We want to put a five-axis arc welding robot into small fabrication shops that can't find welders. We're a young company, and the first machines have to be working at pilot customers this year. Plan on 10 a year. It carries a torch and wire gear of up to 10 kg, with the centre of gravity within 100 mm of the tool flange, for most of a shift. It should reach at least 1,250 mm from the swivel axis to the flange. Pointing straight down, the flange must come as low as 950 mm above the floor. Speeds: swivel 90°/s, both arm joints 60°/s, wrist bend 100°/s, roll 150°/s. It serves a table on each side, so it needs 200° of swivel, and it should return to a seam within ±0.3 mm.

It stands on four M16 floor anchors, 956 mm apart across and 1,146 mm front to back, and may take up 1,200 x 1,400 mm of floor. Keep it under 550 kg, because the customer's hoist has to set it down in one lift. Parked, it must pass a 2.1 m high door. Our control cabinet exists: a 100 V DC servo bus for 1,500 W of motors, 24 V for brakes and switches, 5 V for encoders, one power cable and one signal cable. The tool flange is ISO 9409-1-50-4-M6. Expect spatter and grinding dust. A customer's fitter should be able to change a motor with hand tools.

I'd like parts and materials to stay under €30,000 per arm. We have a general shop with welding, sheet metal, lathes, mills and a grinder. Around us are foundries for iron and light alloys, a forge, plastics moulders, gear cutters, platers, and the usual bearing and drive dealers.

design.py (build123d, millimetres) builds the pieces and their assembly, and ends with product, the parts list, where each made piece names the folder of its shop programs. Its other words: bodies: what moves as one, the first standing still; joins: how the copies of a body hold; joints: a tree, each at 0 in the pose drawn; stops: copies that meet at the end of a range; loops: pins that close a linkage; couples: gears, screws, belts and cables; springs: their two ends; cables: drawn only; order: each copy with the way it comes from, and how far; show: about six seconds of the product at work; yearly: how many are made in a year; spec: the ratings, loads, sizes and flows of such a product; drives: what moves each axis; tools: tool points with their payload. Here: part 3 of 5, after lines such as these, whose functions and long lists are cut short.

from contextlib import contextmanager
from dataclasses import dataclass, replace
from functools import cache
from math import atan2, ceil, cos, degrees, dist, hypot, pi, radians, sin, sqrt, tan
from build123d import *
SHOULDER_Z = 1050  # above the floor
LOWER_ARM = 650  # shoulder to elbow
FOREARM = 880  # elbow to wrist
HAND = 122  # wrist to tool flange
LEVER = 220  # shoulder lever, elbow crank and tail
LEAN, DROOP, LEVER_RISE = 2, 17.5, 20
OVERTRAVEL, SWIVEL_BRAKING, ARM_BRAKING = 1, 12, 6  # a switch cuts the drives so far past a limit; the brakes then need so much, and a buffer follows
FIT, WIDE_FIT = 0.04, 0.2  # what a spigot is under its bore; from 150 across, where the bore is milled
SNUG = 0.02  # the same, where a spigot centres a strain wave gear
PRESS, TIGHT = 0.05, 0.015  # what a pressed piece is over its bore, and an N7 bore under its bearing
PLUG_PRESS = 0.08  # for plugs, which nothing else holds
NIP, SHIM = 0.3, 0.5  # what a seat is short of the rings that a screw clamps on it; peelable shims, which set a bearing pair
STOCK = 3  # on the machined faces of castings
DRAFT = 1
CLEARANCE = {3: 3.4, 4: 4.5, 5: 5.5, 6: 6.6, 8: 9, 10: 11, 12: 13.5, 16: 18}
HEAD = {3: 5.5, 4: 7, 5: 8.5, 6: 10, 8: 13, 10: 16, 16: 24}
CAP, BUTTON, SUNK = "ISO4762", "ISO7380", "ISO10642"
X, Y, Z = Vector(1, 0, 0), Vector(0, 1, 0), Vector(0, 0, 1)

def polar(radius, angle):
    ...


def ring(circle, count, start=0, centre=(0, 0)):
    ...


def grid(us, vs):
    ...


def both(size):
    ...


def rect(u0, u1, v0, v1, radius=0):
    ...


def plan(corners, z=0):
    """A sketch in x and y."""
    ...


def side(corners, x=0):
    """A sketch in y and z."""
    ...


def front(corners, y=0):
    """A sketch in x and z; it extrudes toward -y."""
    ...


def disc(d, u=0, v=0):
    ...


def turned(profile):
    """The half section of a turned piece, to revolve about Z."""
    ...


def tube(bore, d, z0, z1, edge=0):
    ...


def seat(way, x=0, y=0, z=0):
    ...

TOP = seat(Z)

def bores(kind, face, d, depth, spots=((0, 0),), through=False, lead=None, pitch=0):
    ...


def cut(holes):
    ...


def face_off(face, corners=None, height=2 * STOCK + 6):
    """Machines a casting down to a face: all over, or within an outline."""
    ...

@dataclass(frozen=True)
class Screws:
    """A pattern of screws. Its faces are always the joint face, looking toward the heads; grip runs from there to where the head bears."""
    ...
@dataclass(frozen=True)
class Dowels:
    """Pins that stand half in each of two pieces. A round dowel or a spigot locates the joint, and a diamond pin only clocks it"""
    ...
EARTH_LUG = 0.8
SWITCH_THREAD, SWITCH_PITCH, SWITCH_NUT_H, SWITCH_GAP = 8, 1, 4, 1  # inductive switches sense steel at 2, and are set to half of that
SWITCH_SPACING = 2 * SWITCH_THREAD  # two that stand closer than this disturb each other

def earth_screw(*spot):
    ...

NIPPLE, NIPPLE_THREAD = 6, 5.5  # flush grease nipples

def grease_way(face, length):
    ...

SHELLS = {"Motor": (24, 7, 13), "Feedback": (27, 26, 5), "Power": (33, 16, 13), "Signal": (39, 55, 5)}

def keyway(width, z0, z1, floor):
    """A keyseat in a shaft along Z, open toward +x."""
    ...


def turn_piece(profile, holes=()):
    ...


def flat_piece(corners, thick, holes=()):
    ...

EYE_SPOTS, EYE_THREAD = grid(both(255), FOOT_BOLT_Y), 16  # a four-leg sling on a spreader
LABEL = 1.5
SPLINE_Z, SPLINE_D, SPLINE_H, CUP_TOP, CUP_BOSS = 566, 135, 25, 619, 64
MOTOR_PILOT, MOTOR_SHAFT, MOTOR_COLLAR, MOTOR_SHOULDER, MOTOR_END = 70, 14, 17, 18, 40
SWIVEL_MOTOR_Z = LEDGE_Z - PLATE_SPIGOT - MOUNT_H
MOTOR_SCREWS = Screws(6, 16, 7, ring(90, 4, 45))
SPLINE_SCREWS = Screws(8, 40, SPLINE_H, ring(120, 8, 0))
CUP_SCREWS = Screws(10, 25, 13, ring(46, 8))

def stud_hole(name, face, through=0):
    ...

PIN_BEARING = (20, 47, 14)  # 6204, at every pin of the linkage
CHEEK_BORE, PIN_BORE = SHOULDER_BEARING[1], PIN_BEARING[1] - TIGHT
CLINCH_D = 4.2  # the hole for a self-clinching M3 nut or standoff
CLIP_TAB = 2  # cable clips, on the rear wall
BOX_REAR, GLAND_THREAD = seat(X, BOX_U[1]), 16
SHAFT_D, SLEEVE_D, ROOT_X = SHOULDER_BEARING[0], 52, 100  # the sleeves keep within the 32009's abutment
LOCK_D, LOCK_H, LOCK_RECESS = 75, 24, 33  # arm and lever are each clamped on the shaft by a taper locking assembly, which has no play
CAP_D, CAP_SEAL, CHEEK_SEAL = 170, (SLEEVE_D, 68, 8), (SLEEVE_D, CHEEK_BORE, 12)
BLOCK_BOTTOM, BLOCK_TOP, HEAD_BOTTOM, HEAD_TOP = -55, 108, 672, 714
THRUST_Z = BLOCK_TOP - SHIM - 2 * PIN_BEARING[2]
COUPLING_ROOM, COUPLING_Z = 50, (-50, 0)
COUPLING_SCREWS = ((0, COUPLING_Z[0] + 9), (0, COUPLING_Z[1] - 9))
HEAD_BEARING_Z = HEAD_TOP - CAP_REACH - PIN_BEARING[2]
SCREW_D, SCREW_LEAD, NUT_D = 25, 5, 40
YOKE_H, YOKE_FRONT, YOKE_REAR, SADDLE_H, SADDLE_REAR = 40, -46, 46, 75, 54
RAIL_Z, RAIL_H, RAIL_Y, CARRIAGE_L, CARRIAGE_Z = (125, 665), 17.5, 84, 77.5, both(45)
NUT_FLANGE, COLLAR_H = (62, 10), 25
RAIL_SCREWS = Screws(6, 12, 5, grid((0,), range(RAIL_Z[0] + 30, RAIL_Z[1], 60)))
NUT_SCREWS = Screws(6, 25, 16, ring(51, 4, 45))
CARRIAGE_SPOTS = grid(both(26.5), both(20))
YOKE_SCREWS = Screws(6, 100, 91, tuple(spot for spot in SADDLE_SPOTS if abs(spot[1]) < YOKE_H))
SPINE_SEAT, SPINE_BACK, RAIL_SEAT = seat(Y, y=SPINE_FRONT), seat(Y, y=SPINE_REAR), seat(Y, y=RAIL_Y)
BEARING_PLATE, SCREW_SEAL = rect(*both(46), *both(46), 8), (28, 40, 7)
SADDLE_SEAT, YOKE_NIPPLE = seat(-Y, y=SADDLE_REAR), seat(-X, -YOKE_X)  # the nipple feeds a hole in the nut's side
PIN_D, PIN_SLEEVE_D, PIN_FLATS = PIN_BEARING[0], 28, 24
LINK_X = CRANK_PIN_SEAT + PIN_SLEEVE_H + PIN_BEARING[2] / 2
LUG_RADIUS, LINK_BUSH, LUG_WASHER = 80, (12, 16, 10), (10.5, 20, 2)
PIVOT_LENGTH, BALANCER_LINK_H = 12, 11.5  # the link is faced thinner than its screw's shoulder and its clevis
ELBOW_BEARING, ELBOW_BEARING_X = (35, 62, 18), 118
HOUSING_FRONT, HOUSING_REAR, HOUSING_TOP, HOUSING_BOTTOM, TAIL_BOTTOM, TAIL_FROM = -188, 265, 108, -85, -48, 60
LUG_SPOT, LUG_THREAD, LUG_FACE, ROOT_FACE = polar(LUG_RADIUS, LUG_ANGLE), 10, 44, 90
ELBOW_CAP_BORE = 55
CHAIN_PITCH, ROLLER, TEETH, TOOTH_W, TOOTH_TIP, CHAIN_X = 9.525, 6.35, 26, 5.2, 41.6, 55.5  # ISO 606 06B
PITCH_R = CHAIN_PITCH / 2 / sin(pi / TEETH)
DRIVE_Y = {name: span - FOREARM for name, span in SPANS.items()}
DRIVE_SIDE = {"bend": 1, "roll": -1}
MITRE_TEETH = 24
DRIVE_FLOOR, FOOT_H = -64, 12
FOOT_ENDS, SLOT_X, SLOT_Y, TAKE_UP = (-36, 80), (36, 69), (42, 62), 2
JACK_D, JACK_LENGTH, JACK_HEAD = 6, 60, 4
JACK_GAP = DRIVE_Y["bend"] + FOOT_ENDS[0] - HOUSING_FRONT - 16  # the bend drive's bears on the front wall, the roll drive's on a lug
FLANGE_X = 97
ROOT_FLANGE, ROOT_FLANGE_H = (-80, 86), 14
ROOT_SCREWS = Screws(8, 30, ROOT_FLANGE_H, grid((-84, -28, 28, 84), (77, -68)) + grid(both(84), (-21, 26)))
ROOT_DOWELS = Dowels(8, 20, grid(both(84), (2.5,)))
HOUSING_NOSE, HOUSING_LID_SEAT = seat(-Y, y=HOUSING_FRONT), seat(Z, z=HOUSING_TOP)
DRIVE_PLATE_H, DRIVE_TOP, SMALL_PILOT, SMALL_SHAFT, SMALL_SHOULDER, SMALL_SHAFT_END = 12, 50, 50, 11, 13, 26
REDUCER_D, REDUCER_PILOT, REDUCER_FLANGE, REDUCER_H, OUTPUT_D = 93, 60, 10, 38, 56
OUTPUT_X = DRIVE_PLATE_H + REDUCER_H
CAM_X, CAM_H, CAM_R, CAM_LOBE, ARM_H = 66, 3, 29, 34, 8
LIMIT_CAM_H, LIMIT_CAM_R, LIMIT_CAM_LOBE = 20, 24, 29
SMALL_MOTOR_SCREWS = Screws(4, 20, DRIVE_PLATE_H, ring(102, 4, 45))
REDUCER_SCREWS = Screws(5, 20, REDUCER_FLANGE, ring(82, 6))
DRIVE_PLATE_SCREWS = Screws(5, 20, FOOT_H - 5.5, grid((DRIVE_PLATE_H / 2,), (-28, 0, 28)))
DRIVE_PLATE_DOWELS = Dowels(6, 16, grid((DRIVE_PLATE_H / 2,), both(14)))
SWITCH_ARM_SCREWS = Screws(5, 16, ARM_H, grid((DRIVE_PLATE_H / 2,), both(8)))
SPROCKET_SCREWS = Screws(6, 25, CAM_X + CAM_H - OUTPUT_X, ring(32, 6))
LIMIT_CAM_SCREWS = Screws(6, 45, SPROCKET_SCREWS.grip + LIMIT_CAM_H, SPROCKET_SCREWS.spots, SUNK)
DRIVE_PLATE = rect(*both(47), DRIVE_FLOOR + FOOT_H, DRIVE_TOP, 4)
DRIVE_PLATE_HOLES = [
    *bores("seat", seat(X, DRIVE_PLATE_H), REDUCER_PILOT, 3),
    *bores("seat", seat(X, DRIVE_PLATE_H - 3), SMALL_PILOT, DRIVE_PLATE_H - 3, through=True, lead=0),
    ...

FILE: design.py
def make_drive_plate():
    with BuildPart() as part:
        extrude(side(DRIVE_PLATE), DRIVE_PLATE_H)
        cut(DRIVE_PLATE_HOLES)
    return part.part


DRIVE_FOOT = [(0, FOOT_ENDS[0], 2), (63, FOOT_ENDS[0], 2), (63, 14, 12), (80, 30, 8), (80, FOOT_ENDS[1], 4), (0, FOOT_ENDS[1], 4)]
FOOT_SLOTS = [rect(x - 4.5, x + 4.5, SLOT_Y[0] - 4.5, SLOT_Y[1] + 4.5, 4.5) for x in SLOT_X]
FOOT_EARTH, JACK_SEATS = earth_screw(12, 60), {name: seat(Y * -s, CHAIN_X, y, FOOT_H / 2) for (name, s), y in zip(DRIVE_SIDE.items(), FOOT_ENDS)}
DRIVE_FOOT_HOLES = [
    *DRIVE_PLATE_SCREWS.cleared(seat(-Z, z=FOOT_H), FOOT_H),
    *DRIVE_PLATE_DOWELS.reamed(TOP.raised(FOOT_H), FOOT_H),
    *FOOT_EARTH.tapped(TOP.raised(FOOT_H), FOOT_H),
    *(h for face in JACK_SEATS.values() for h in bores("tap", face, JACK_D, ceil(JACK_LENGTH + JACK_HEAD - JACK_GAP + TAKE_UP))),
]


def make_drive_foot():
    with BuildPart() as part:
        extrude(plan(DRIVE_FOOT), FOOT_H)
        extrude([plan(slot) for slot in FOOT_SLOTS], FOOT_H, mode=Mode.SUBTRACT)
        cut(DRIVE_FOOT_HOLES)
    return part.part


CAM_SWITCH, CAM_SWITCH_TIP = (CAM_X + CAM_H / 2, 0), CAM_LOBE + SWITCH_GAP
LIMIT_SWITCH, LIMIT_SWITCH_TIP = (CAM_SWITCH[0] + SWITCH_SPACING, 0), LIMIT_CAM_LOBE + SWITCH_GAP
SWITCH_ARM = rect(0, LIMIT_SWITCH[0] + 7, *both(15), 4)
SWITCH_ARM_HOLES = SWITCH_ARM_SCREWS.cleared(TOP) + bores("tap", TOP.raised(ARM_H), SWITCH_THREAD, ARM_H, [CAM_SWITCH, LIMIT_SWITCH], True, pitch=SWITCH_PITCH)
CAM_OUTLINE = [(-CAM_R, -CAM_R, CAM_R), (CAM_R, -CAM_R, CAM_R), (CAM_R, 14, 18), (6, CAM_LOBE, 4), (-6, CAM_LOBE, 4), (-CAM_R, 14, 18)]
CAM_HOLES = bores("drill", TOP.raised(CAM_H), CLEARANCE[6], CAM_H, SPROCKET_SCREWS.spots, True)


def make_switch_arm():
    return flat_piece(SWITCH_ARM, ARM_H, SWITCH_ARM_HOLES)


def make_drive_cam():
    return flat_piece(CAM_OUTLINE, CAM_H, CAM_HOLES)


# the lobe keeps the bend's overtravel switch on through half a turn; past either end the switch drops out
LOBE_END = LIMIT_CAM_LOBE * sin(radians(OVERTRAVEL))
LIMIT_CAM_HALF = [(-LIMIT_CAM_LOBE, -LIMIT_CAM_LOBE, LIMIT_CAM_LOBE), (LOBE_END, -LIMIT_CAM_LOBE), (LOBE_END, -LIMIT_CAM_R), (LIMIT_CAM_R, -LIMIT_CAM_R, 23)]
LIMIT_CAM = LIMIT_CAM_HALF + [(x, -y, *radius) for x, y, *radius in reversed(LIMIT_CAM_HALF)]
LIMIT_CAM_HOLES = LIMIT_CAM_SCREWS.cleared(TOP, LIMIT_CAM_H)


def make_limit_cam():
    return flat_piece(LIMIT_CAM, LIMIT_CAM_H, LIMIT_CAM_HOLES)


def teeth():
    """The outline of a sprocket: tip, roller seat and tip of each gap, with straight flanks."""
    seat_r, flank, half, out = ROLLER / 2 + 0.075, 27, 180 / TEETH, TOOTH_TIP + 0.2
    apex = PITCH_R - seat_r / sin(radians(flank))
    run = sqrt(out**2 - (apex * sin(radians(flank))) ** 2) - apex * cos(radians(flank))
    tip = degrees(atan2(run * sin(radians(flank)), apex + run * cos(radians(flank))))
    return [corner for k in range(TEETH) for corner in (polar(out, 2 * k * half - tip), (*polar(apex, 2 * k * half), seat_r), polar(out, 2 * k * half + tip))]


def sprocket(profile, holes=()):
    with BuildPart() as part:
        revolve(turned(profile), Axis.Z)
        extrude(plan(teeth(), -100), 200, mode=Mode.INTERSECT)
        if holes:
            cut(holes)
    return part.part


RIM_D, RIM_IN, RIM_OUT = 2 * TOOTH_TIP, CHAIN_X - TOOTH_W / 2, CHAIN_X + TOOTH_W / 2
RIM = [(RIM_D, RIM_IN), (RIM_D, RIM_OUT)]
DRIVE_SPROCKET = [(0, OUTPUT_X - 4), (14 - FIT, OUTPUT_X - 4, 0.5), (14 - FIT, OUTPUT_X), (46, OUTPUT_X, 0.3), (46, RIM_IN), *RIM, (46, RIM_OUT),
                  (46, CAM_X, 0.5), (0, CAM_X)]
DRIVE_SPROCKET_HOLES = bores("drill", seat(-Z, z=OUTPUT_X), CLEARANCE[6], CAM_X - OUTPUT_X, SPROCKET_SCREWS.spots, True)


def make_drive_sprocket():
    return sprocket(DRIVE_SPROCKET, DRIVE_SPROCKET_HOLES)


# ---------------------------------------------------------------- forearm (about the elbow)

FORE_X, FORE_ROOT, FORE_TIP, FORE_WALL, SEAM_W, SEAM_H = 70, 58, 55, 6, 5, 1.5
TIP_Y, TIP_FLANGE, TIP_FLANGE_H = -764, both(70), 12
TIP_SCREWS = Screws(8, 22, TIP_FLANGE_H, grid(both(86), (-56, 0, 56)))
TIP_DOWELS = Dowels(6, 16, ((86, 28), (-86, -28)))
SIGN_Y, SIGN_OUTLINE = -479, rect(*both(266), *both(45), 2)
SIGN_SCREWS = Screws(3, 6, LABEL, grid((-258, 0, 258), both(39)), BUTTON)
SIGN_SEATS = {s: seat(X * s, FORE_X * s, SIGN_Y) for s in (1, -1)}
TIP_SEAT, ROOT_BACK = seat(-Y, y=TIP_Y), HOUSING_FRONT - ROOT_FLANGE_H
FORE_ROOM = ((HOUSING_FRONT + 10, FORE_ROOT - FORE_WALL - 0.5), (TIP_Y - 10, FORE_TIP - FORE_WALL - 0.5))  # y and half the height inside
WEAR_STRIP = (11, 520, 4)  # on the floor under each chain
WEAR_TAPE = 2  # of the strip's thickness: its back of elastic foam tape, which lets the nylon grow on the casting
FLANGE_EDGES = {s: seat(X * s, FLANGE_X * s, SIGN_Y) for s in (1, -1)}
# these holes hold it on the mill, and lie under the plates
HOLD_HOLES = [h for face in SIGN_SEATS.values() for h in bores("drill", face, 8.5, FORE_WALL, grid(both(230), both(36)), True)]
FOREARM_HOLES = [
    *HOLD_HOLES,
    *ROOT_SCREWS.cleared(HOUSING_NOSE),
    *ROOT_DOWELS.reamed(HOUSING_NOSE.flipped(), ROOT_FLANGE_H),
    *TIP_SCREWS.tapped(TIP_SEAT, TIP_FLANGE_H),
    *TIP_DOWELS.reamed(TIP_SEAT, TIP_FLANGE_H),
    *(h for face in SIGN_SEATS.values() for h in SIGN_SCREWS.tapped(face, FORE_WALL)),
]


def flange(span, y0, y1, x, taper=DRAFT):
    """Half of a flange across the arm."""
    extrude(side(rect(*sorted((y0, y1)), span[0] - 1, span[1] + 1, 2)), x, taper=taper)


@cache
def forearm_body():
    with BuildPart() as part:
        extrude(side([(TIP_Y + 5, -FORE_TIP), (ROOT_BACK + 5, -FORE_ROOT), (ROOT_BACK + 5, FORE_ROOT), (TIP_Y + 5, FORE_TIP)]), FORE_X, taper=DRAFT)
        fillet(faces().sort_by(Axis.X)[-1].edges().sort_by(SortBy.LENGTH)[-2:], 6)
        seam = [(TIP_Y + 5, 0), (ROOT_BACK + 5, 0), (ROOT_BACK + 5, FORE_ROOT + SEAM_H), (TIP_Y + 5, FORE_TIP + SEAM_H)]  # the bead along its back
        extrude(side(seam), SEAM_W / 2, taper=15 * DRAFT)
        flange(ROOT_FLANGE, ROOT_BACK, HOUSING_FRONT + STOCK, FLANGE_X + STOCK, 0)  # stands in the core, so its back is square for the screw heads
        flange(TIP_FLANGE, TIP_Y + TIP_FLANGE_H + 1.4, TIP_Y - STOCK - 1, FLANGE_X + STOCK)
        mirror(about=Plane.YZ)
    return part.part


@cache
def forearm_casting():
    with BuildPart() as part:
        add(forearm_body())
        loft([front(rect(*both(FORE_X - FORE_WALL), *both(half), 3), y) for y, half in FORE_ROOM], mode=Mode.SUBTRACT)
    return part.part


def make_forearm():
    with BuildPart() as part:
        add(forearm_casting())
        for face in (HOUSING_NOSE.flipped(), TIP_SEAT, *FLANGE_EDGES.values()):
            face_off(face)
        cut(FOREARM_HOLES)
    return part.part


def make_forearm_plate():
    return flat_piece(SIGN_OUTLINE, LABEL, SIGN_SCREWS.cleared(TOP))


# ---------------------------------------------------------------- wrist (about its centre)

WRIST_IN, WRIST_OUT, WRIST_R, WRIST_NECK, WRIST_WALL = 38, 78, 72, 57, 46
CHAMBER, HUB_D, WRIST_FACE = 90, 68, 2 * WRIST_R + 8
WRIST_BEARING, DRUM_BEARING, GEAR_BORE = (17, 35, 10), (30, 42, 7), 30
WRIST_BORE, WRIST_CAP_IN = WRIST_BEARING[1] - TIGHT, 66
WRIST_CAP_SCREWS = Screws(4, 12, 4, ring(98, 4, 45), SUNK)
FORK_BACK = seat(Y, y=FOREARM + TIP_Y)
WRIST_SEATS = {s: seat(X * s, WRIST_OUT * s) for s in (1, -1)}
# the drum's flanks meet two buffers on the fork's bridge, 8 degrees past each end of the bend
BRIDGE_Y, BEND_BUFFER_Z = 80, 56
BEND_BUFFER_SEATS = [seat(-Y, y=BRIDGE_Y, z=z) for z in both(BEND_BUFFER_Z)]
BEND_BUFFER_HOLES = [h for face in BEND_BUFFER_SEATS for h in stud_hole("Bend buffer", face)]
WRIST_FORK_HOLES = TIP_SCREWS.cleared(FORK_BACK.flipped()) + TIP_DOWELS.reamed(FORK_BACK, TIP_FLANGE_H)
for s in (1, -1):
    WRIST_FORK_HOLES += [
        *bores("seat", WRIST_SEATS[s], CHAMBER, WRIST_OUT - WRIST_WALL),
        *bores("pocket", seat(X * s, WRIST_WALL * s), HUB_D + 2, WRIST_WALL - WRIST_IN, through=True),
        *WRIST_CAP_SCREWS.tapped(WRIST_SEATS[s]),
    ]


@cache
def wrist_fork_body():
    back = FOREARM + TIP_Y
    with BuildPart() as part:
        extrude(side(disc(2 * WRIST_R + 2)), WRIST_OUT + 2, taper=DRAFT)
        extrude(side(rect(0, back - 5, *both(WRIST_NECK + 1))), WRIST_OUT - 1, taper=DRAFT)
        for s in (1, -1):
            boss = [(BRIDGE_Y - 5, 50), (BRIDGE_Y - 5, BEND_BUFFER_Z + 10), (BRIDGE_Y + 10, BEND_BUFFER_Z + 10, 6), (back - 15, 50)]
            extrude(side([(y, s * z, *radius) for y, z, *radius in boss]), 11, taper=DRAFT)
        flange(TIP_FLANGE, back - TIP_FLANGE_H - 1.4, back + STOCK + 1, FLANGE_X)
        mirror(about=Plane.YZ)
    return part.part


@cache
def wrist_fork_casting():
    with BuildPart() as part:
        add(wrist_fork_body())
        extrude(side(rect(-100, BRIDGE_Y, *both(100))), WRIST_IN, both=True, mode=Mode.SUBTRACT)
        extrude(front(rect(*both(WRIST_IN), *both(47), 6), 130), 42, mode=Mode.SUBTRACT)
        extrude(side(disc(HUB_D + 2 - 2 * STOCK)), 100, both=True, mode=Mode.SUBTRACT)
        for s in (1, -1):
            extrude(side(disc(CHAMBER - 2 * STOCK), s * (WRIST_WALL + 1.5)), s * 50, mode=Mode.SUBTRACT)
            for room in (disc(2 * WRIST_R - 18), rect(0, 130, *both(47))):
                extrude(side(room, s * (WRIST_WALL + 1.5)), s * 16.5, mode=Mode.SUBTRACT)
    return part.part


def make_wrist_fork():
    with BuildPart() as part:
        add(wrist_fork_casting())
        for face in (FORK_BACK, *WRIST_SEATS.values()):
            face_off(face, None if face is FORK_BACK else disc(WRIST_FACE))
        cut(WRIST_FORK_HOLES + BEND_BUFFER_HOLES)
    return part.part


WRIST_PLUG_D, WRIST_CAP_FLOOR = 30, WRIST_CAP_IN + WRIST_BEARING[2] + SHIM - WRIST_OUT
WRIST_CAP = [(WRIST_BEARING[1], WRIST_CAP_IN - WRIST_OUT, 0.5), (CHAMBER - FIT, WRIST_CAP_IN - WRIST_OUT, 0.5), (CHAMBER - FIT, 0), (110, 0, 0.3),
             (110, WRIST_CAP_SCREWS.grip, 0.5), (WRIST_PLUG_D, WRIST_CAP_SCREWS.grip, 0.5), (WRIST_PLUG_D, WRIST_CAP_FLOOR),
             (WRIST_BEARING[1], WRIST_CAP_FLOOR)]
WRIST_CAP_HOLES = WRIST_CAP_SCREWS.cleared(TOP)
WRIST_PLUG = [(0, -1), (25, -1), (25, -5), (WRIST_PLUG_D + PLUG_PRESS, -5, 0.5), (WRIST_PLUG_D + PLUG_PRESS, 0), (58, 0), (58, 2.5, 1), (0, 2.5)]


def make_wrist_cap():
    return turn_piece(WRIST_CAP, WRIST_CAP_HOLES)


def make_wrist_plug():
    return turn_piece(WRIST_PLUG)


DRUM_X, DRUM_R, NOSE_Z, NOSE_HALF, NOSE_H, NOSE_D, GEAR_ROOM = 36, 68, -78, 45, 14, 54, 56
MITRE_MODULE, MITRE_FACE, MITRE_BACK, MITRE_HUB, MITRE_TOE = 2, 10, 29, 2.5, 16
MITRE_END, MITRE_SHOULDER = DRUM_X - NIP, 33  # the gear's long hub runs in the drum's bearing
SMALL_KEY, SMALL_KEY_FLOOR, SMALL_KEY_ROOF = 6, 5, 11.3  # DIN 6885, one size up for the 17 shafts, as the torque reverses
DRUM_COVER_D, DRUM_COVER_H = 82, 4
DRUM_COVER_SCREWS = Screws(4, 12, DRUM_COVER_H, ring(69, 4, 45), SUNK)
BEND_SPROCKET_SCREWS = Screws(6, 30, 22, ring(54, 4, 45))
NOSE_SCREWS = Screws(5, 16, 8, grid(both(28), both(36)))
DRUM_OUTLINE = [(-NOSE_HALF, NOSE_Z), (NOSE_HALF, NOSE_Z), (NOSE_HALF, -52, 12), (DRUM_R, -27, 60), (DRUM_R, DRUM_R, DRUM_R), (-DRUM_R, DRUM_R, DRUM_R),
                (-DRUM_R, -27, 60), (-NOSE_HALF, -52, 12)]
DRUM_COVER_SEAT, NOSE_FACE = seat(-X, DRUM_COVER_H - DRUM_X), seat(-Z, z=NOSE_Z)
DRUM_HOLES = [
    *bores("pocket", seat(-X, -DRUM_X), DRUM_COVER_D + 0.4, DRUM_COVER_H),
    *bores("seat", DRUM_COVER_SEAT, GEAR_ROOM, 52),
    *bores("seat", seat(-X, 20), GEAR_BORE, DRUM_X - 20, through=True, lead=0),
    *bores("seat", NOSE_FACE, NOSE_D, 66),
    *DRUM_COVER_SCREWS.tapped(DRUM_COVER_SEAT),
    *BEND_SPROCKET_SCREWS.tapped(seat(X, DRUM_X)),
    *NOSE_SCREWS.tapped(NOSE_FACE),
]
DRUM_NIPPLE = seat(Z, -MITRE_TOE, z=DRUM_R)
DRUM_GREASE_WAY = grease_way(DRUM_NIPPLE, DRUM_R - GEAR_ROOM / 2 + 1)


def make_wrist_drum():
    with BuildPart() as part:
        extrude(side(DRUM_OUTLINE), DRUM_X, both=True)
        cut(DRUM_HOLES + DRUM_GREASE_WAY)
    return part.part


COVER_FLOOR = DRUM_COVER_H - DRUM_BEARING[2]
DRUM_COVER = [(38, COVER_FLOOR - 2, 0.3), (GEAR_ROOM - FIT, COVER_FLOOR - 2, 0.5), (GEAR_ROOM - FIT, 0), (DRUM_COVER_D, 0, 0.3),
              (DRUM_COVER_D, DRUM_COVER_H, 0.3), (DRUM_BEARING[1] - TIGHT, DRUM_COVER_H, 0.3), (DRUM_BEARING[1] - TIGHT, COVER_FLOOR), (38, COVER_FLOOR)]
DRUM_COVER_HOLES = DRUM_COVER_SCREWS.cleared(TOP)
BEND_HUB_OUT = 60
BEND_BEARING_X = BEND_HUB_OUT - WRIST_BEARING[2]
BEND_SPROCKET = [(25, DRUM_X - 6, 0.3), (GEAR_BORE - FIT, DRUM_X - 6, 0.5), (GEAR_BORE - FIT, DRUM_X), (HUB_D, DRUM_X, 0.3), (HUB_D, RIM_IN), *RIM,
                 (HUB_D, RIM_OUT), (HUB_D, BEND_HUB_OUT, 0.3), (WRIST_BORE, BEND_HUB_OUT, 0.5), (WRIST_BORE, BEND_BEARING_X), (30, BEND_BEARING_X),
                 (30, BEND_BEARING_X - 2), (25, BEND_BEARING_X - 2)]
BEND_SPROCKET_HOLES = BEND_SPROCKET_SCREWS.cleared(TOP.raised(DRUM_X), BEND_HUB_OUT - DRUM_X)
WRIST_SHAFT, WRIST_COLLAR = WRIST_BEARING[0], 22
ROLL_SPROCKET = [(WRIST_SHAFT, DRUM_X, 0.3), (MITRE_SHOULDER, DRUM_X, 0.3), (MITRE_SHOULDER, RIM_IN), *RIM, (MITRE_SHOULDER, RIM_OUT),
                 (MITRE_SHOULDER, BEND_HUB_OUT, 0.5), (WRIST_SHAFT, BEND_HUB_OUT, 0.3)]


def make_drum_cover():
    return turn_piece(DRUM_COVER, DRUM_COVER_HOLES)


def make_bend_sprocket():
    return sprocket(BEND_SPROCKET, BEND_SPROCKET_HOLES)


def make_roll_sprocket():
    with BuildPart() as part:
        add(sprocket(ROLL_SPROCKET))
        extrude(plan(rect(0, SMALL_KEY_ROOF, *both(SMALL_KEY / 2))), WRIST_OUT, mode=Mode.SUBTRACT)
    return part.part


ROLL_END = WRIST_CAP_IN + WRIST_BEARING[2]
ROLL_SHAFT = [(0, NIP - ROLL_END), (WRIST_SHAFT, NIP - ROLL_END, 0.5), (WRIST_SHAFT, -MITRE_TOE), (WRIST_COLLAR, -MITRE_TOE, 0.3),
              (WRIST_COLLAR, BEND_BEARING_X, 0.3), (WRIST_SHAFT, BEND_BEARING_X), (WRIST_SHAFT, ROLL_END, 0.5), (0, ROLL_END)]
# middle and length: one key drives gear and sprocket; the spindle's has square ends, and its seat runs out at the top
SHAFT_KEY, SPINDLE_KEY, SPINDLE_KEYSEAT = (-37, 40), (-26, 18), (-24, 28)
NOSE_TOP, SPINDLE_SEAL = -38, (WRIST_COLLAR, WRIST_BEARING[1], 7)
NOSE_BOTTOM = NOSE_Z - NOSE_H
LOWER_BEARING_Z, UPPER_BEARING_Z = NOSE_BOTTOM + SPINDLE_SEAL[2] + 1, NOSE_TOP - WRIST_BEARING[2]
FLANGE_D, FLANGE_H = 80, 10
# roll ends where a lug behind the tool flange meets one under the nose; the controller stops it short of that
ROLL_RANGE, ROLL_STOP, ROLL_LUG, ROLL_LUG_H = 150, 160, (30, 38), 17
SPINDLE_SCREW = Screws(6, 16, 4, ((0, 0),), SUNK)
ROLL_SHAFT_HOLES = SPINDLE_SCREW.tapped(seat(-Z, z=NIP - ROLL_END))  # the screw clamps sleeve, sprocket and gear against the collar
# tool face: ISO 9409-1-50-4-M6
TOOL_FACE, TOOL_RECESS = seat(-Z, z=-HAND), 31.5
SPINDLE = [(0, 6 - HAND), (TOOL_RECESS, 6 - HAND), (TOOL_RECESS, -HAND, 0.5), (FLANGE_D, -HAND, 1), (FLANGE_D, FLANGE_H - HAND, 1), (40, FLANGE_H - HAND),
           (40, NOSE_BOTTOM - 2, 0.5), (WRIST_COLLAR, NOSE_BOTTOM - 2), (WRIST_COLLAR, LOWER_BEARING_Z, 0.5), (WRIST_SHAFT, LOWER_BEARING_Z),
           (WRIST_SHAFT, -MITRE_TOE - NIP, 0.5), (0, -MITRE_TOE - NIP)]
SPINDLE_HOLES = [
    *bores("tap", TOOL_FACE, 6, FLANGE_H, ring(50, 4, 45), True),
    *bores("ream", TOOL_FACE, 6, FLANGE_H, [(25, 0)], True),
    *SPINDLE_SCREW.tapped(TOP.raised(-MITRE_TOE - NIP)),
]


def small_keyseat(middle, length):
    return keyway(SMALL_KEY, middle - length / 2, middle + length / 2, SMALL_KEY_FLOOR)


def keyed_shaft(profile, key, holes):
    with BuildPart() as part:
        add(turn_piece(profile, holes))
        extrude(small_keyseat(*key), SMALL_KEY, mode=Mode.SUBTRACT)
    return part.part


def make_roll_shaft():
    return keyed_shaft(ROLL_SHAFT, SHAFT_KEY, ROLL_SHAFT_HOLES)


def roll_lug(angle):
    """Its flanks run toward the roll axis, so that two lugs meet flat."""
    half, (inner, outer) = (180 - ROLL_STOP) / 2, ROLL_LUG
    return [(*polar(r, angle + a), 1.5) for r, a in ((inner, -half), (outer, -half), (outer, half), (inner, half))]


def make_tool_spindle():
    with BuildPart() as part:
        add(keyed_shaft(SPINDLE, SPINDLE_KEYSEAT, SPINDLE_HOLES))
        extrude(plan(roll_lug(-90), FLANGE_H - HAND), ROLL_LUG_H)
    return part.part


NOSE_OUTLINE = rect(*both(NOSE_HALF), *both(NOSE_HALF), 10)
NOSE_HOLES = [
    *bores("seat", TOP.raised(NOSE_TOP), WRIST_BORE, WRIST_BEARING[2]),
    *bores("seat", seat(-Z, z=NOSE_BOTTOM), WRIST_BORE, LOWER_BEARING_Z + WRIST_BEARING[2] - NOSE_BOTTOM),
    *bores("pocket", TOP.raised(UPPER_BEARING_Z), 30, UPPER_BEARING_Z - LOWER_BEARING_Z - WRIST_BEARING[2], through=True),
    *NOSE_SCREWS.cleared(NOSE_FACE, NOSE_H),
]

def make_wrist_nose():
    with BuildPart() as part:
        extrude(plan(NOSE_OUTLINE, NOSE_BOTTOM), NOSE_H)
        extrude(plan(disc(NOSE_D - FIT), NOSE_Z), NOSE_TOP - NOSE_Z)
        extrude(plan(roll_lug(90), NOSE_BOTTOM - ROLL_LUG_H), ROLL_LUG_H)
        cut(NOSE_HOLES)
    return part.part


def wrist_sleeve(length):
    return tube(WRIST_SHAFT + 0.05, WRIST_COLLAR, 0, length, 0.3)


SHAFT_SLEEVE = wrist_sleeve(WRIST_CAP_IN - BEND_HUB_OUT)
SPINDLE_SLEEVE = wrist_sleeve(UPPER_BEARING_Z - LOWER_BEARING_Z - WRIST_BEARING[2])
GEAR_SLEEVE = wrist_sleeve(-MITRE_END - NOSE_TOP)  # faced at assembly, to set the mitre gears' backlash
SPINDLE_WASHER = [(CLEARANCE[6], 0), (WRIST_COLLAR, 0, 0.3), (WRIST_COLLAR, SPINDLE_SCREW.grip, 0.3), (CLEARANCE[6], SPINDLE_SCREW.grip, 3.42)]


def make_shaft_sleeve():
    return turn_piece(SHAFT_SLEEVE)


def make_spindle_sleeve():
    return turn_piece(SPINDLE_SLEEVE)


def make_gear_sleeve():
    return turn_piece(GEAR_SLEEVE)


def make_spindle_washer():
    return turn_piece(SPINDLE_WASHER)


# ---------------------------------------------------------------- bought parts, to their catalogue sizes


@cache
def make_screw(head, d, length):
    tip = [(0, -length), (d, -length, min(0.1 * d, 0.6))]
    top = {CAP: d, BUTTON: 0.55 * d, SUNK: 0}.get(head, 0.8 * d)
    shape = {
        CAP: [(d, 0), (HEAD[d], 0), (HEAD[d], top, 0.1 * d)],
        BUTTON: [(d, 0), (1.9 * d, 0), (1.9 * d, 0.08 * d), (1.55 * d, 0.35 * d), (0.8 * d, top)],
        SUNK: [(d, -0.62 * d), (2.24 * d, 0)],
    }.get(head, [(d, 0), (1.87 * d, 0), (1.87 * d, 0.36 * d), (1.1 * d, top)])
    with BuildPart() as part:
        revolve(turned(tip + shape + [(0, top)]), Axis.Z)
        extrude(plan(list(ring((0.85 if head == CAP else 0.68) * d, 6)), top), -0.4 * d, mode=Mode.SUBTRACT)
    return part.part


RING_EDGE, RACE_TAPER = 0.4, 11


@cache
def make_nut(d, flats, height):
    with BuildPart() as part:
        extrude(plan(list(ring(flats / cos(pi / 6), 6))), height)
        Cylinder(d / 2, 3 * height, mode=Mode.SUBTRACT)
    return part.part


def make_jack_screw():
    with BuildPart() as part:
        extrude(plan(list(ring(10 / cos(pi / 6), 6))), JACK_HEAD)
        revolve(turned([(0, -JACK_LENGTH), (JACK_D, -JACK_LENGTH, 0.6), (JACK_D, 0), (0, 0)]), Axis.Z)
    return part.part


def make_grease_nipple():
    with BuildPart() as part:
        extrude(plan(list(ring(7 / cos(pi / 6), 6))), 3)
        revolve(turned([(0, -NIPPLE_THREAD), (NIPPLE, -NIPPLE_THREAD, 0.6), (NIPPLE, 0), (0, 0)]), Axis.Z)
        revolve(turned([(0, 1.5), (2, 1.5), (5, 3), (0, 3)]), Axis.Z, mode=Mode.SUBTRACT)
    return part.part


def make_locking_assembly():
    with BuildPart() as part:
        revolve(turned(tube(SHAFT_D, LOCK_D, 0, LOCK_H, 0.5)), Axis.Z)
        for spot in ring((SHAFT_D + LOCK_D) / 2, 12):
            extrude(plan(disc(HEAD[8], *spot), LOCK_H), 8)
            extrude(plan(list(ring(6.9, 6, centre=spot)), LOCK_H + 8), -4, mode=Mode.SUBTRACT)
    return part.part


def make_wear_strip():
    width, length, thick = WEAR_STRIP
    return flat_piece(rect(*both(width / 2), -length, 0), thick)


def make_nylon_nut():
    with BuildPart() as part:
        add(make_nut(8, 13, 6.8))
        revolve(turned([(8, 6.8), (12.2, 6.8), (12.2, 9.2, 0.9), (8, 9.2)]), Axis.Z)
    return part.part


def make_clinch_nut():
    return turn_piece([(3, -0.9), (CLINCH_D, -0.9), (CLINCH_D, 0), (6.3, 0), (6.3, 1.5), (3, 1.5)])


@cache
def make_ring(bore, d, height, edge=0):
    return turn_piece(tube(bore, d, 0, height, edge))


@cache
def make_dowel(d, length):
    return turn_piece(tube(0, d, 0, length, 0.1 * d))


DIAMOND_PRESS = 0.04  # what the ground shank of a diamond pin is over its hole, so that it can neither turn nor walk out
DIAMOND_FLANK = 30  # degrees from the long axis of a diamond pin's head
DIAMOND_LAND = {6: 1.6, 8: 2}  # the head is FIT under its hole; lands so narrow let the hole lie 0.07 nearer or farther


def make_diamond_pin(d, length):
    """A round shank, and a head that is relieved to two lands on y."""
    tip = d / 2 + DIAMOND_LAND[d] / 2 / tan(radians(DIAMOND_FLANK))
    waist, shank, head = tip * tan(radians(DIAMOND_FLANK)), d + DIAMOND_PRESS, d - FIT
    with BuildPart() as part:
        revolve(turned([(0, 0), (shank, 0, 0.1 * d), (shank, length / 2), (head, length / 2), (head, length, 0.1 * d), (0, length)]), Axis.Z)
        for s in (1, -1):
            extrude(plan([(0, -tip), (s * d, -tip), (s * d, tip), (0, tip), (s * waist, 0)], length / 2), length / 2, mode=Mode.SUBTRACT)
    return part.part


@cache
def make_key(length, round_ends):
    with BuildPart() as part:
        extrude(side(rect(*both(SMALL_KEY / 2), *both(length / 2), SMALL_KEY / 2 * round_ends)), SMALL_KEY)
    return part.part


@cache
def make_inner_ring(bore, d, width, taper=0):
    """taper: the slope of a tapered bearing's raceway, whose large end lies at z = 0."""
    land = bore + 0.32 * (d - bore)
    return turn_piece([(bore, 0, RING_EDGE), (land + 2 * width * tan(radians(taper)), 0), (land, width), (bore, width, RING_EDGE)])


@cache
def make_outer_ring(bore, d, width, taper=0):
    """With the rolling elements and the seals."""
    inner, land = bore + 0.32 * (d - bore) + 0.2, d - 0.32 * (d - bore)
    wide, narrow = (inner + 2 * (width - z) * tan(radians(taper)) for z in (0.3, width - 0.3))
    return turn_piece([(wide, 0.3), (land, 0.3), (land, 0), (d, 0, RING_EDGE), (d, width, RING_EDGE), (land, width), (land, width - 0.3),
                       (narrow, width - 0.3)])


@cache
def make_seal(bore, d, width):
    return turn_piece([(bore, 0), (bore + 2, 0), (bore + 3.5, width - 1.5), (d - 3, width - 1.5), (d - 3, 0), (d, 0), (d, width), (bore + 1, width),
                       (bore, 1.5)])


def keyed(d, reach, z0, z1, width):
    """The part of a key, or of its keyway, that stands out of a shaft toward +x."""
    return plan(rect(0, d / 2 + reach, *both(width / 2)), z0), z1 - z0


SERVO_D, SERVO_CASE, SERVO_BRAKE, SERVO_END = 130, -165, -207, -255
SERVO_HOLES = bores("tap", TOP, 6, 14, MOTOR_SCREWS.spots)
# a wave generator slides on its key up to the shaft's shoulder, and an end screw holds it there
ROTOR_WASHERS = {5: (5.5, 18, 2), 4: (4.3, 15, 1.25)}
ROTOR_SCREW, SMALL_ROTOR_SCREW = (Screws(d, 12, thick + NIP, ((0, 0),), BUTTON) for d, (_, _, thick) in ROTOR_WASHERS.items())
ROTOR_HOLES, SMALL_ROTOR_HOLES = ROTOR_SCREW.tapped(TOP.raised(MOTOR_END)), SMALL_ROTOR_SCREW.tapped(TOP.raised(SMALL_SHAFT_END))
POWER_PLUG, FEEDBACK_PLUG = Vector(0, 78, SERVO_BRAKE - 12), Vector(0, 44, SERVO_END - 10)


@cache
def make_servo_case():
    with BuildPart() as part:
        revolve(turned([(17.1, 4), (MOTOR_PILOT - SNUG, 4, 0.5), (MOTOR_PILOT - SNUG, 0), (SERVO_D, 0, 2), (SERVO_D, -22), (SERVO_D - 4, -22),
                        (SERVO_D - 4, -105), (SERVO_D, -105), (SERVO_D, SERVO_CASE, 4), (14.1, SERVO_CASE), (14.1, -148), (78, -148), (78, -20), (17.1, -20)]),
                        Axis.Z)
        extrude(front(disc(34, 0, -128), 80), 20)  # brush cap
        cut(SERVO_HOLES)
    return part.part


@cache
def make_servo_armature():
    with BuildPart() as part:
        revolve(turned([(0, MOTOR_END), (MOTOR_SHAFT, MOTOR_END, 0.5), (MOTOR_SHAFT, MOTOR_SHOULDER), (MOTOR_COLLAR, MOTOR_SHOULDER), (MOTOR_COLLAR, -26),
                        (76, -26), (76, -112), (44, -116), (44, -142), (MOTOR_SHAFT, -142), (MOTOR_SHAFT, -244), (0, -244)]), Axis.Z)
        extrude(*keyed(MOTOR_SHAFT, 2, MOTOR_SHOULDER + 2, MOTOR_END - 2, 5))
        cut(ROTOR_HOLES)
    return part.part


@cache
def make_servo_brake():
    with BuildPart() as part:
        revolve(turned([(14.4, SERVO_CASE), (116, SERVO_CASE), (116, SERVO_BRAKE, 3), (14.4, SERVO_BRAKE), (14.4, -200), (84, -200), (84, -190), (14.4, -190)]),
                Axis.Z)
        extrude(front(disc(28, 0, -186), POWER_PLUG.Y), 24)
        extrude(plan(disc(30, 0, POWER_PLUG.Y), POWER_PLUG.Z), 50)
    return part.part


@cache
def make_servo_encoder():
    with BuildPart() as part:
        revolve(turned([(14.4, SERVO_BRAKE), (98, SERVO_BRAKE), (98, SERVO_END, 5), (0, SERVO_END), (0, -250), (80, -250), (80, -228), (14.4, -228)]), Axis.Z)
        extrude(front(disc(24, 0, FEEDBACK_PLUG.Z), FEEDBACK_PLUG.Y), 70)
    return part.part


# the wrist motors have disc armatures, as such motors are short enough to lie across the housing with brake and encoder
SMALL_D, SMALL_CASE, SMALL_BRAKE, SMALL_END, SMALL_LEAD = 112, -40, -74, -96, Vector(0, 33, -84)
SMALL_SERVO_HOLES = SMALL_MOTOR_SCREWS.tapped(TOP)


@cache
def make_wrist_servo_case():
    with BuildPart() as part:
        revolve(turned([(14.1, 3), (SMALL_PILOT - SNUG, 3, 0.5), (SMALL_PILOT - SNUG, 0), (SMALL_D, 0, 1), (SMALL_D, SMALL_CASE, 3), (64, SMALL_CASE),
                        (64, SMALL_BRAKE, 1), (56, SMALL_BRAKE), (56, SMALL_END, 2), (0, SMALL_END), (0, -92), (11.4, -92), (11.4, -23), (94, -23), (94, -17),
                        (14.1, -17)]), Axis.Z)
        extrude(front(disc(14, 0, SMALL_LEAD.Z), SMALL_LEAD.Y), 8)
        cut(SMALL_SERVO_HOLES)
    return part.part


@cache
def make_wrist_servo_armature():
    with BuildPart() as part:
        revolve(turned([(0, SMALL_SHAFT_END), (SMALL_SHAFT, SMALL_SHAFT_END, 0.5), (SMALL_SHAFT, SMALL_SHOULDER), (14, SMALL_SHOULDER), (14, -18.5),
                        (92, -18.5), (92, -21.5), (SMALL_SHAFT, -21.5), (SMALL_SHAFT, -90), (0, -90)]), Axis.Z)
        extrude(*keyed(SMALL_SHAFT, 1.5, SMALL_SHOULDER + 1, SMALL_SHAFT_END - 1, 4))
        cut(SMALL_ROTOR_HOLES)
    return part.part


def wave_generator(profile, shaft, key, reach):
    with BuildPart() as part:
        revolve(turned(profile), Axis.Z)
        extrude(*keyed(shaft, reach, -50, 50, key), mode=Mode.SUBTRACT)
    return part.part


CUP_H = CUP_TOP - SPLINE_Z
CUP_HOLES = bores("tap", TOP.raised(CUP_H), CUP_SCREWS.d, 14, CUP_SCREWS.spots, True)
OUTPUT_HOLES = bores("tap", TOP.raised(OUTPUT_X), SPROCKET_SCREWS.d, 9, SPROCKET_SCREWS.spots)


def make_circular_spline():
    return turn_piece(tube(102.4, SPLINE_D - SNUG, 0, SPLINE_H, 0.5), SPLINE_SCREWS.cleared(TOP))


def make_flexspline():
    return turn_piece([(100, 1), (102, 1), (102, CUP_H - 4, 2), (CUP_BOSS - SNUG, CUP_H - 4), (CUP_BOSS - SNUG, CUP_H, 0.5), (20, CUP_H), (20, CUP_H - 14),
                       (CUP_BOSS, CUP_H - 14), (CUP_BOSS, CUP_H - 5), (100, CUP_H - 5, 1.5)], CUP_HOLES)


def make_wave_generator():
    low, high = (SWIVEL_MOTOR_Z + z - SPLINE_Z for z in (MOTOR_SHOULDER, MOTOR_END + NIP))
    return wave_generator([(MOTOR_SHAFT, low), (32, low, 0.5), (32, 2), (99.8, 2, 0.5), (99.8, 23, 0.5), (32, 23), (32, high), (MOTOR_SHAFT, high)],
                          MOTOR_SHAFT, 5, 2.3)


def make_reducer_housing():
    z = DRIVE_PLATE_H
    return turn_piece([(52.4, z - 3), (REDUCER_PILOT - SNUG, z - 3, 0.5), (REDUCER_PILOT - SNUG, z), (REDUCER_D, z, 0.5), (REDUCER_D, z + REDUCER_FLANGE, 0.5),
                       (72, z + REDUCER_FLANGE), (72, OUTPUT_X - 2, 1), (48.1, OUTPUT_X - 2), (48.1, OUTPUT_X - 5), (OUTPUT_D + 0.1, OUTPUT_X - 5),
                       (OUTPUT_D + 0.1, OUTPUT_X - 14), (52.4, OUTPUT_X - 14)],
                      REDUCER_SCREWS.cleared(TOP.raised(z)))


def make_reducer_output():
    z = OUTPUT_X
    return turn_piece([(49.8, 13), (52, 13), (52, z - 13.9), (OUTPUT_D, z - 13.9), (OUTPUT_D, z - 5.1), (48, z - 5.1), (48, z), (14, z), (14, z - 5),
                       (0, z - 5), (0, z - 15), (49.8, z - 15)], OUTPUT_HOLES)


def make_reducer_generator():
    return wave_generator(tube(SMALL_SHAFT, 49.6, SMALL_SHOULDER, SMALL_SHAFT_END + NIP, 0.3), SMALL_SHAFT, 4, 1.8)


LOCKNUT_H, SCREW_END, SET_SCREW = 9, -21, 12


def make_ball_screw():
    top = HEAD_BEARING_Z + PIN_BEARING[2]
    with BuildPart() as part:
        revolve(turned([(0, SCREW_END), (MOTOR_SHAFT, SCREW_END, 0.5), (MOTOR_SHAFT, THRUST_Z - 18), (PIN_D, THRUST_Z - 18, 0.7), (PIN_D, BLOCK_TOP - SHIM),
                        (SCREW_SEAL[0], BLOCK_TOP - SHIM), (SCREW_SEAL[0], BLOCK_TOP + 12, 1), (SCREW_D, BLOCK_TOP + 12), (SCREW_D, HEAD_BEARING_Z),
                        (PIN_D, HEAD_BEARING_Z), (PIN_D, top, 0.5), (0, top)]), Axis.Z)
        extrude(*keyed(MOTOR_SHAFT, 2, SCREW_END + 1, COUPLING_Z[1] - 2, 5))
    return part.part


def make_ball_nut():
    d, height = NUT_FLANGE
    holes = replace(NUT_SCREWS, grip=height).cleared(TOP) + bores("drill", seat(-X, -NUT_D / 2, z=-YOKE_H), 4, 9, through=True)
    return turn_piece([(SCREW_D + 0.1, -62), (NUT_D - FIT, -62, 0.5), (NUT_D - FIT, 0), (d, 0), (d, height, 0.5), (SCREW_D + 0.1, height)], holes)


COUPLING_HOLES = bores("tap", seat(-Y, y=-20), 6, 15, COUPLING_SCREWS, True)


def make_set_screw(d, length):
    with BuildPart() as part:
        revolve(turned([(0, -length), (d, -length, 0.12 * d), (d, 0, 0.08 * d), (0, 0)]), Axis.Z)
        extrude(plan(list(ring(0.57 * d, 6))), -d / 2, mode=Mode.SUBTRACT)
    return part.part


def make_coupling():
    z0, z1 = COUPLING_Z
    with BuildPart() as part:
        revolve(turned([(MOTOR_SHAFT, z0), (40, z0, 1), (40, z0 + 18), (35, z0 + 18), (35, z1 - 18), (40, z1 - 18), (40, z1, 1), (MOTOR_SHAFT, z1)]), Axis.Z)
        extrude(*keyed(MOTOR_SHAFT, 2.3, z0, z1, 5), mode=Mode.SUBTRACT)
        cut(COUPLING_HOLES)
    return part.part


RAIL_HOLES = bores("tap", RAIL_SEAT, RAIL_SCREWS.d, 10, RAIL_SCREWS.spots)
CARRIAGE_HOLES = bores("tap", SADDLE_SEAT, YOKE_SCREWS.d, 10, CARRIAGE_SPOTS, True)


def rail_section(play):
    y, w = RAIL_Y - RAIL_H - play, 10 + play
    half = [(w, RAIL_Y), (w, y + 12), (w - 2.5, y + 10), (w - 2.5, y + 7), (w, y + 5), (w, y)]
    return half + [(-x, y) for x, y in reversed(half)]


def make_guide_rail():
    with BuildPart() as part:
        extrude(plan(rail_section(0), RAIL_Z[0]), RAIL_Z[1] - RAIL_Z[0])
        cut(RAIL_HOLES)
    return part.part


def make_guide_carriage():
    with BuildPart() as part:
        extrude(plan(rect(*both(21), SADDLE_REAR + 0.5, RAIL_Y - 4.6)), CARRIAGE_L / 2, both=True)
        extrude(plan(rect(*both(31.5), SADDLE_REAR, SADDLE_REAR + 10)), 25.25, both=True)
        extrude(side(disc(7, SADDLE_REAR + 13, 32), -21), -4)  # its grease nipple
        extrude(plan(rail_section(0.05)), CARRIAGE_L, both=True, mode=Mode.SUBTRACT)
        cut(CARRIAGE_HOLES)
    return part.part


def make_spiral_cover(small, large, length, turns=8):
    """A telescoping spiral of steel band, its small end at z = 0."""
    steps = [(small + (large - small) * k / (turns - 1), length * k / turns, length * (k + 1) / turns) for k in range(turns)]
    outside = [(d, z) for d, z0, z1 in steps for z in (z0, z1)]
    inside = [(d - 4.4, min(z + 4, length) if z else 0) for d, z0, z1 in reversed(steps) for z in (z1, z0)]
    return turn_piece(outside + inside)


def roller(span, along):
    """Where the roller lies that is so many pitches round the chain from the front of the driven sprocket."""
    straight, wrap = span / CHAIN_PITCH, TEETH / 2
    half, along = divmod(along + wrap / 2, straight + wrap)
    y, z = polar(PITCH_R, 90 + 180 * along / wrap) if along <= wrap else ((along - wrap) * CHAIN_PITCH, -PITCH_R)
    return (span - y, -z) if half % 2 else (y, z)


def make_chain(span, phase):
    """About its driven sprocket, whose teeth stand turned by phase; it runs toward +y."""
    plate, inner, outer = 4.1, TOOTH_W / 2 + 0.3, 5.5
    loop = lambda r: rect(-r, span + r, -r, r, r)
    with BuildPart() as part:
        for s in (1, -1):
            extrude(side(loop(PITCH_R + plate), s * inner), s * (outer - inner))
        extrude(side(loop(PITCH_R - plate)), outer, both=True, mode=Mode.SUBTRACT)
        with BuildSketch(Plane.YZ):
            with Locations(*[roller(span, k + phase * TEETH / 360) for k in range(round(2 * span / CHAIN_PITCH) + TEETH)]):
                Circle(ROLLER / 2)
        extrude(amount=inner, both=True)
    return part.part


def make_mitre_gear():
    """About its apex, its back toward -z."""
    m, cone, root2 = MITRE_MODULE, MITRE_MODULE * MITRE_TEETH / sqrt(2), sqrt(2)
    heel = lambda h, k=1: ((cone + h) / root2 * k, -(cone - h) / root2 * k)  # radius and z, h above the pitch cone
    toe = 1 - MITRE_FACE / cone
    hub, shoulder = DRUM_BEARING[0] / 2, MITRE_SHOULDER / 2
    blank = [(WRIST_SHAFT / 2, -MITRE_END), (hub, -MITRE_END), (hub, -MITRE_BACK), (shoulder, -MITRE_BACK), (shoulder, MITRE_HUB - MITRE_BACK),
             (cone * root2 + MITRE_HUB - MITRE_BACK, MITRE_HUB - MITRE_BACK), heel(m), heel(m, toe), heel(-1.25 * m, toe), (WRIST_COLLAR / 2 + 2, -MITRE_TOE),
             (WRIST_SHAFT / 2, -MITRE_TOE)]
    flank = [(-1.25 * m, 0.46 * m), (-0.5 * m, 0.64 * m), (0, 0.83 * m), (0.5 * m, 1.05 * m), (1.2 * m, 1.43 * m)]  # half widths of a tooth gap
    gap = lambda k: Face(Wire.make_polygon([(heel(h, k)[0], s * w * k, heel(h, k)[1]) for s in (1, -1) for h, w in flank[::s]]))
    gaps = Solid.make_loft([gap(k).outer_wire() for k in (toe - 0.05, 1.05)], True)
    with BuildPart() as part:
        revolve(front(blank), Axis.Z)
        with PolarLocations(0, MITRE_TEETH):
            add(gaps, mode=Mode.SUBTRACT)
        extrude(plan(rect(0, SMALL_KEY_ROOF, *both(SMALL_KEY / 2))), -MITRE_END, mode=Mode.SUBTRACT)
    return part.part


SWITCH_LENGTH, GLAND_H = 50, 25
SOCKET_NECK, SOCKET_H, SOCKET_TAIL, PLUG_LENGTH, ANGLE_PLUG_Z, ANGLE_PLUG_REACH = 9, 22, 14, 65, 69, 34  # from the back of the panel


def make_switch():
    """Its sensing face at z = 0."""
    return turn_piece(tube(0, SWITCH_THREAD, -SWITCH_LENGTH, 0, 0.5))


def make_buffer(d, height, stud, length):
    return turn_piece([(0, -length), (stud, -length, 0.6), (stud, 0), (d, 0), (d, height, 2), (0, height)])


CLIPS = {"Lead clip": (7, (1,)), "Tail clip": (8, (1, -1)), "Twin clip": (10, (1, -1))}  # bore, and the sides of the screw on which it has a loop
CLIP_BAND, CLIP_W, LUG_REACH = 1.5, 12, 15


def clip_loop(d, s=1):
    """Where a loop's middle lies in y and z; the cable runs along x."""
    return s * (d / 2 + 8), d / 2 + CLIP_BAND


def make_clip(d, sides):
    ends = [clip_loop(d, s)[0] if s in sides else s * CLIP_W / 2 for s in (-1, 1)]
    with BuildPart() as part:
        extrude(plan(rect(*both(CLIP_W / 2), *ends)), CLIP_TAB)
        for s in sides:
            extrude(side(disc(d + 2 * CLIP_BAND, *clip_loop(d, s))), CLIP_W / 2, both=True)
            extrude(side(disc(d, *clip_loop(d, s))), CLIP_W, both=True, mode=Mode.SUBTRACT)
        cut(bores("drill", TOP.raised(CLIP_TAB), 5.3, CLIP_TAB, through=True))
    return part.part


def make_earth_lug():
    """Its barrel points toward +x."""
    with BuildPart() as part:
        extrude(plan(disc(10)), EARTH_LUG)
        extrude(plan(rect(0, LUG_REACH, -2, 2)), EARTH_LUG)
        extrude(side(rect(-2, 2, 0, 4, 1.5), LUG_REACH - 8), 8)
        cut(bores("drill", TOP.raised(EARTH_LUG), 5.3, EARTH_LUG, through=True))
    return part.part


@cache
def make_socket(kind):
    """It goes through its panel from behind, ready wired, and takes a jam nut in front."""
    d = SHELLS[kind][0]
    return turn_piece([(0, -SOCKET_TAIL), (d - 4, -SOCKET_TAIL, 0.8), (d - 4, -3), (d + 10, -3, 0.5), (d + 10, 0), (d, 0), (d, SOCKET_NECK, 0.5),
                       (d - 3, SOCKET_NECK), (d - 3, SOCKET_H, 0.5), (d - 7, SOCKET_H), (d - 7, SOCKET_NECK + 3), (0, SOCKET_NECK + 3)])


def make_socket_nut(kind):
    return make_nut(SHELLS[kind][0], SHELLS[kind][0] + 6, 5)


def plug_shell(kind, length):
    d = SHELLS[kind][0]
    return [(d - 3, SOCKET_NECK), (d + 14, SOCKET_NECK, 1), (d + 14, SOCKET_H + 10, 2), (d + 8, SOCKET_H + 10), (d + 8, length, 4), (0, length),
            (0, SOCKET_H + 1), (d - 3, SOCKET_H + 1)]


def make_straight_plug(kind):
    return turn_piece(plug_shell(kind, PLUG_LENGTH))


def make_socket_cap(kind):
    d = SHELLS[kind][0]
    return turn_piece([(d - 3, SOCKET_NECK), (d + 5, SOCKET_NECK, 1), (d + 5, SOCKET_H + 4, 2), (0, SOCKET_H + 4), (0, SOCKET_H + 1), (d - 3, SOCKET_H + 1)])


def make_angle_plug(kind):
    d = SHELLS[kind][0] + 10
    with BuildPart() as part:
        revolve(turned(plug_shell(kind, ANGLE_PLUG_Z)), Axis.Z)
        extrude(side(disc(d, 0, ANGLE_PLUG_Z), -d / 2 - 5), d / 2 + 5 + ANGLE_PLUG_REACH)
        chamfer(faces().sort_by(Axis.X)[0].edges() + faces().sort_by(Axis.X)[-1].edges(), 5)
    return part.part


def make_gland():
    return turn_piece([(10, -8), (GLAND_THREAD, -8), (GLAND_THREAD, 0), (21, 0), (21, 3.5), (15.2, 3.5), (15.2, 5.5), (21.2, 5.5), (21.2, GLAND_H, 3),
                       (10, GLAND_H)])


def make_eye_bolt():
    with BuildPart() as part:
        revolve(turned([(0, -27), (EYE_THREAD, -27, 1), (EYE_THREAD, 0), (35, 0), (35, 6), (24, 12), (0, 12)]), Axis.Z)
        with Locations(Location((0, 0, 30), (0, 90, 0))):
            Torus(24.5, 6.5 - 1.5)
    return part.part


SHIMS = {"Shoulder shim": (CAP_SEAL[1], CHEEK_BORE), "Elbow shim": (ELBOW_CAP_BORE, ELBOW_BEARING[1]), "Thrust shim": (37, PIN_BEARING[1]),
         "Wrist shim": (25, WRIST_BEARING[1])}


def make_shim(bore, d):
    return make_ring(bore, d - 0.1, SHIM)


def make_shoulder_screw():
    return turn_piece([(0, -16), (LUG_THREAD, -16, 0.8), (LUG_THREAD, 0), (LINK_BUSH[0], 0), (LINK_BUSH[0], PIVOT_LENGTH), (18, PIVOT_LENGTH),
                       (18, PIVOT_LENGTH + 9, 1), (0, PIVOT_LENGTH + 9)])


# ---------------------------------------------------------------- where each copy stands, on which body, and in which order it goes in

FLOOR_AT = Location()
SHOULDER_AT = Pos(0, 0, SHOULDER_Z)
ARM_AT = SHOULDER_AT * Rot(LEAN, 0, 0)
CRANK_AT = SHOULDER_AT * Rot(DROOP, 0, 0)
ELBOW_AT = ARM_AT * Pos(0, 0, LOWER_ARM) * Rot(DROOP - LEAN, 0, 0)
WRIST_AT = ELBOW_AT * Pos(0, -FOREARM, 0)
DRUM_AT = WRIST_AT * Rot(-DROOP, 0, 0)
LINK_AT = CRANK_AT * Pos(LINK_X, LEVER, 0) * Rot(LEAN - DROOP, 0, 0)
DRIVE_AT = {name: ELBOW_AT * Pos(0, DRIVE_Y[name], 0) * Rot(0, 0, 90 - 90 * s) for name, s in DRIVE_SIDE.items()}
UNIT_SIDE, UNIT_PIN = {"shoulder": 1, "elbow": -1}, {"shoulder": polar(LEVER, LEVER_RISE), "elbow": polar(LEVER, DROOP)}
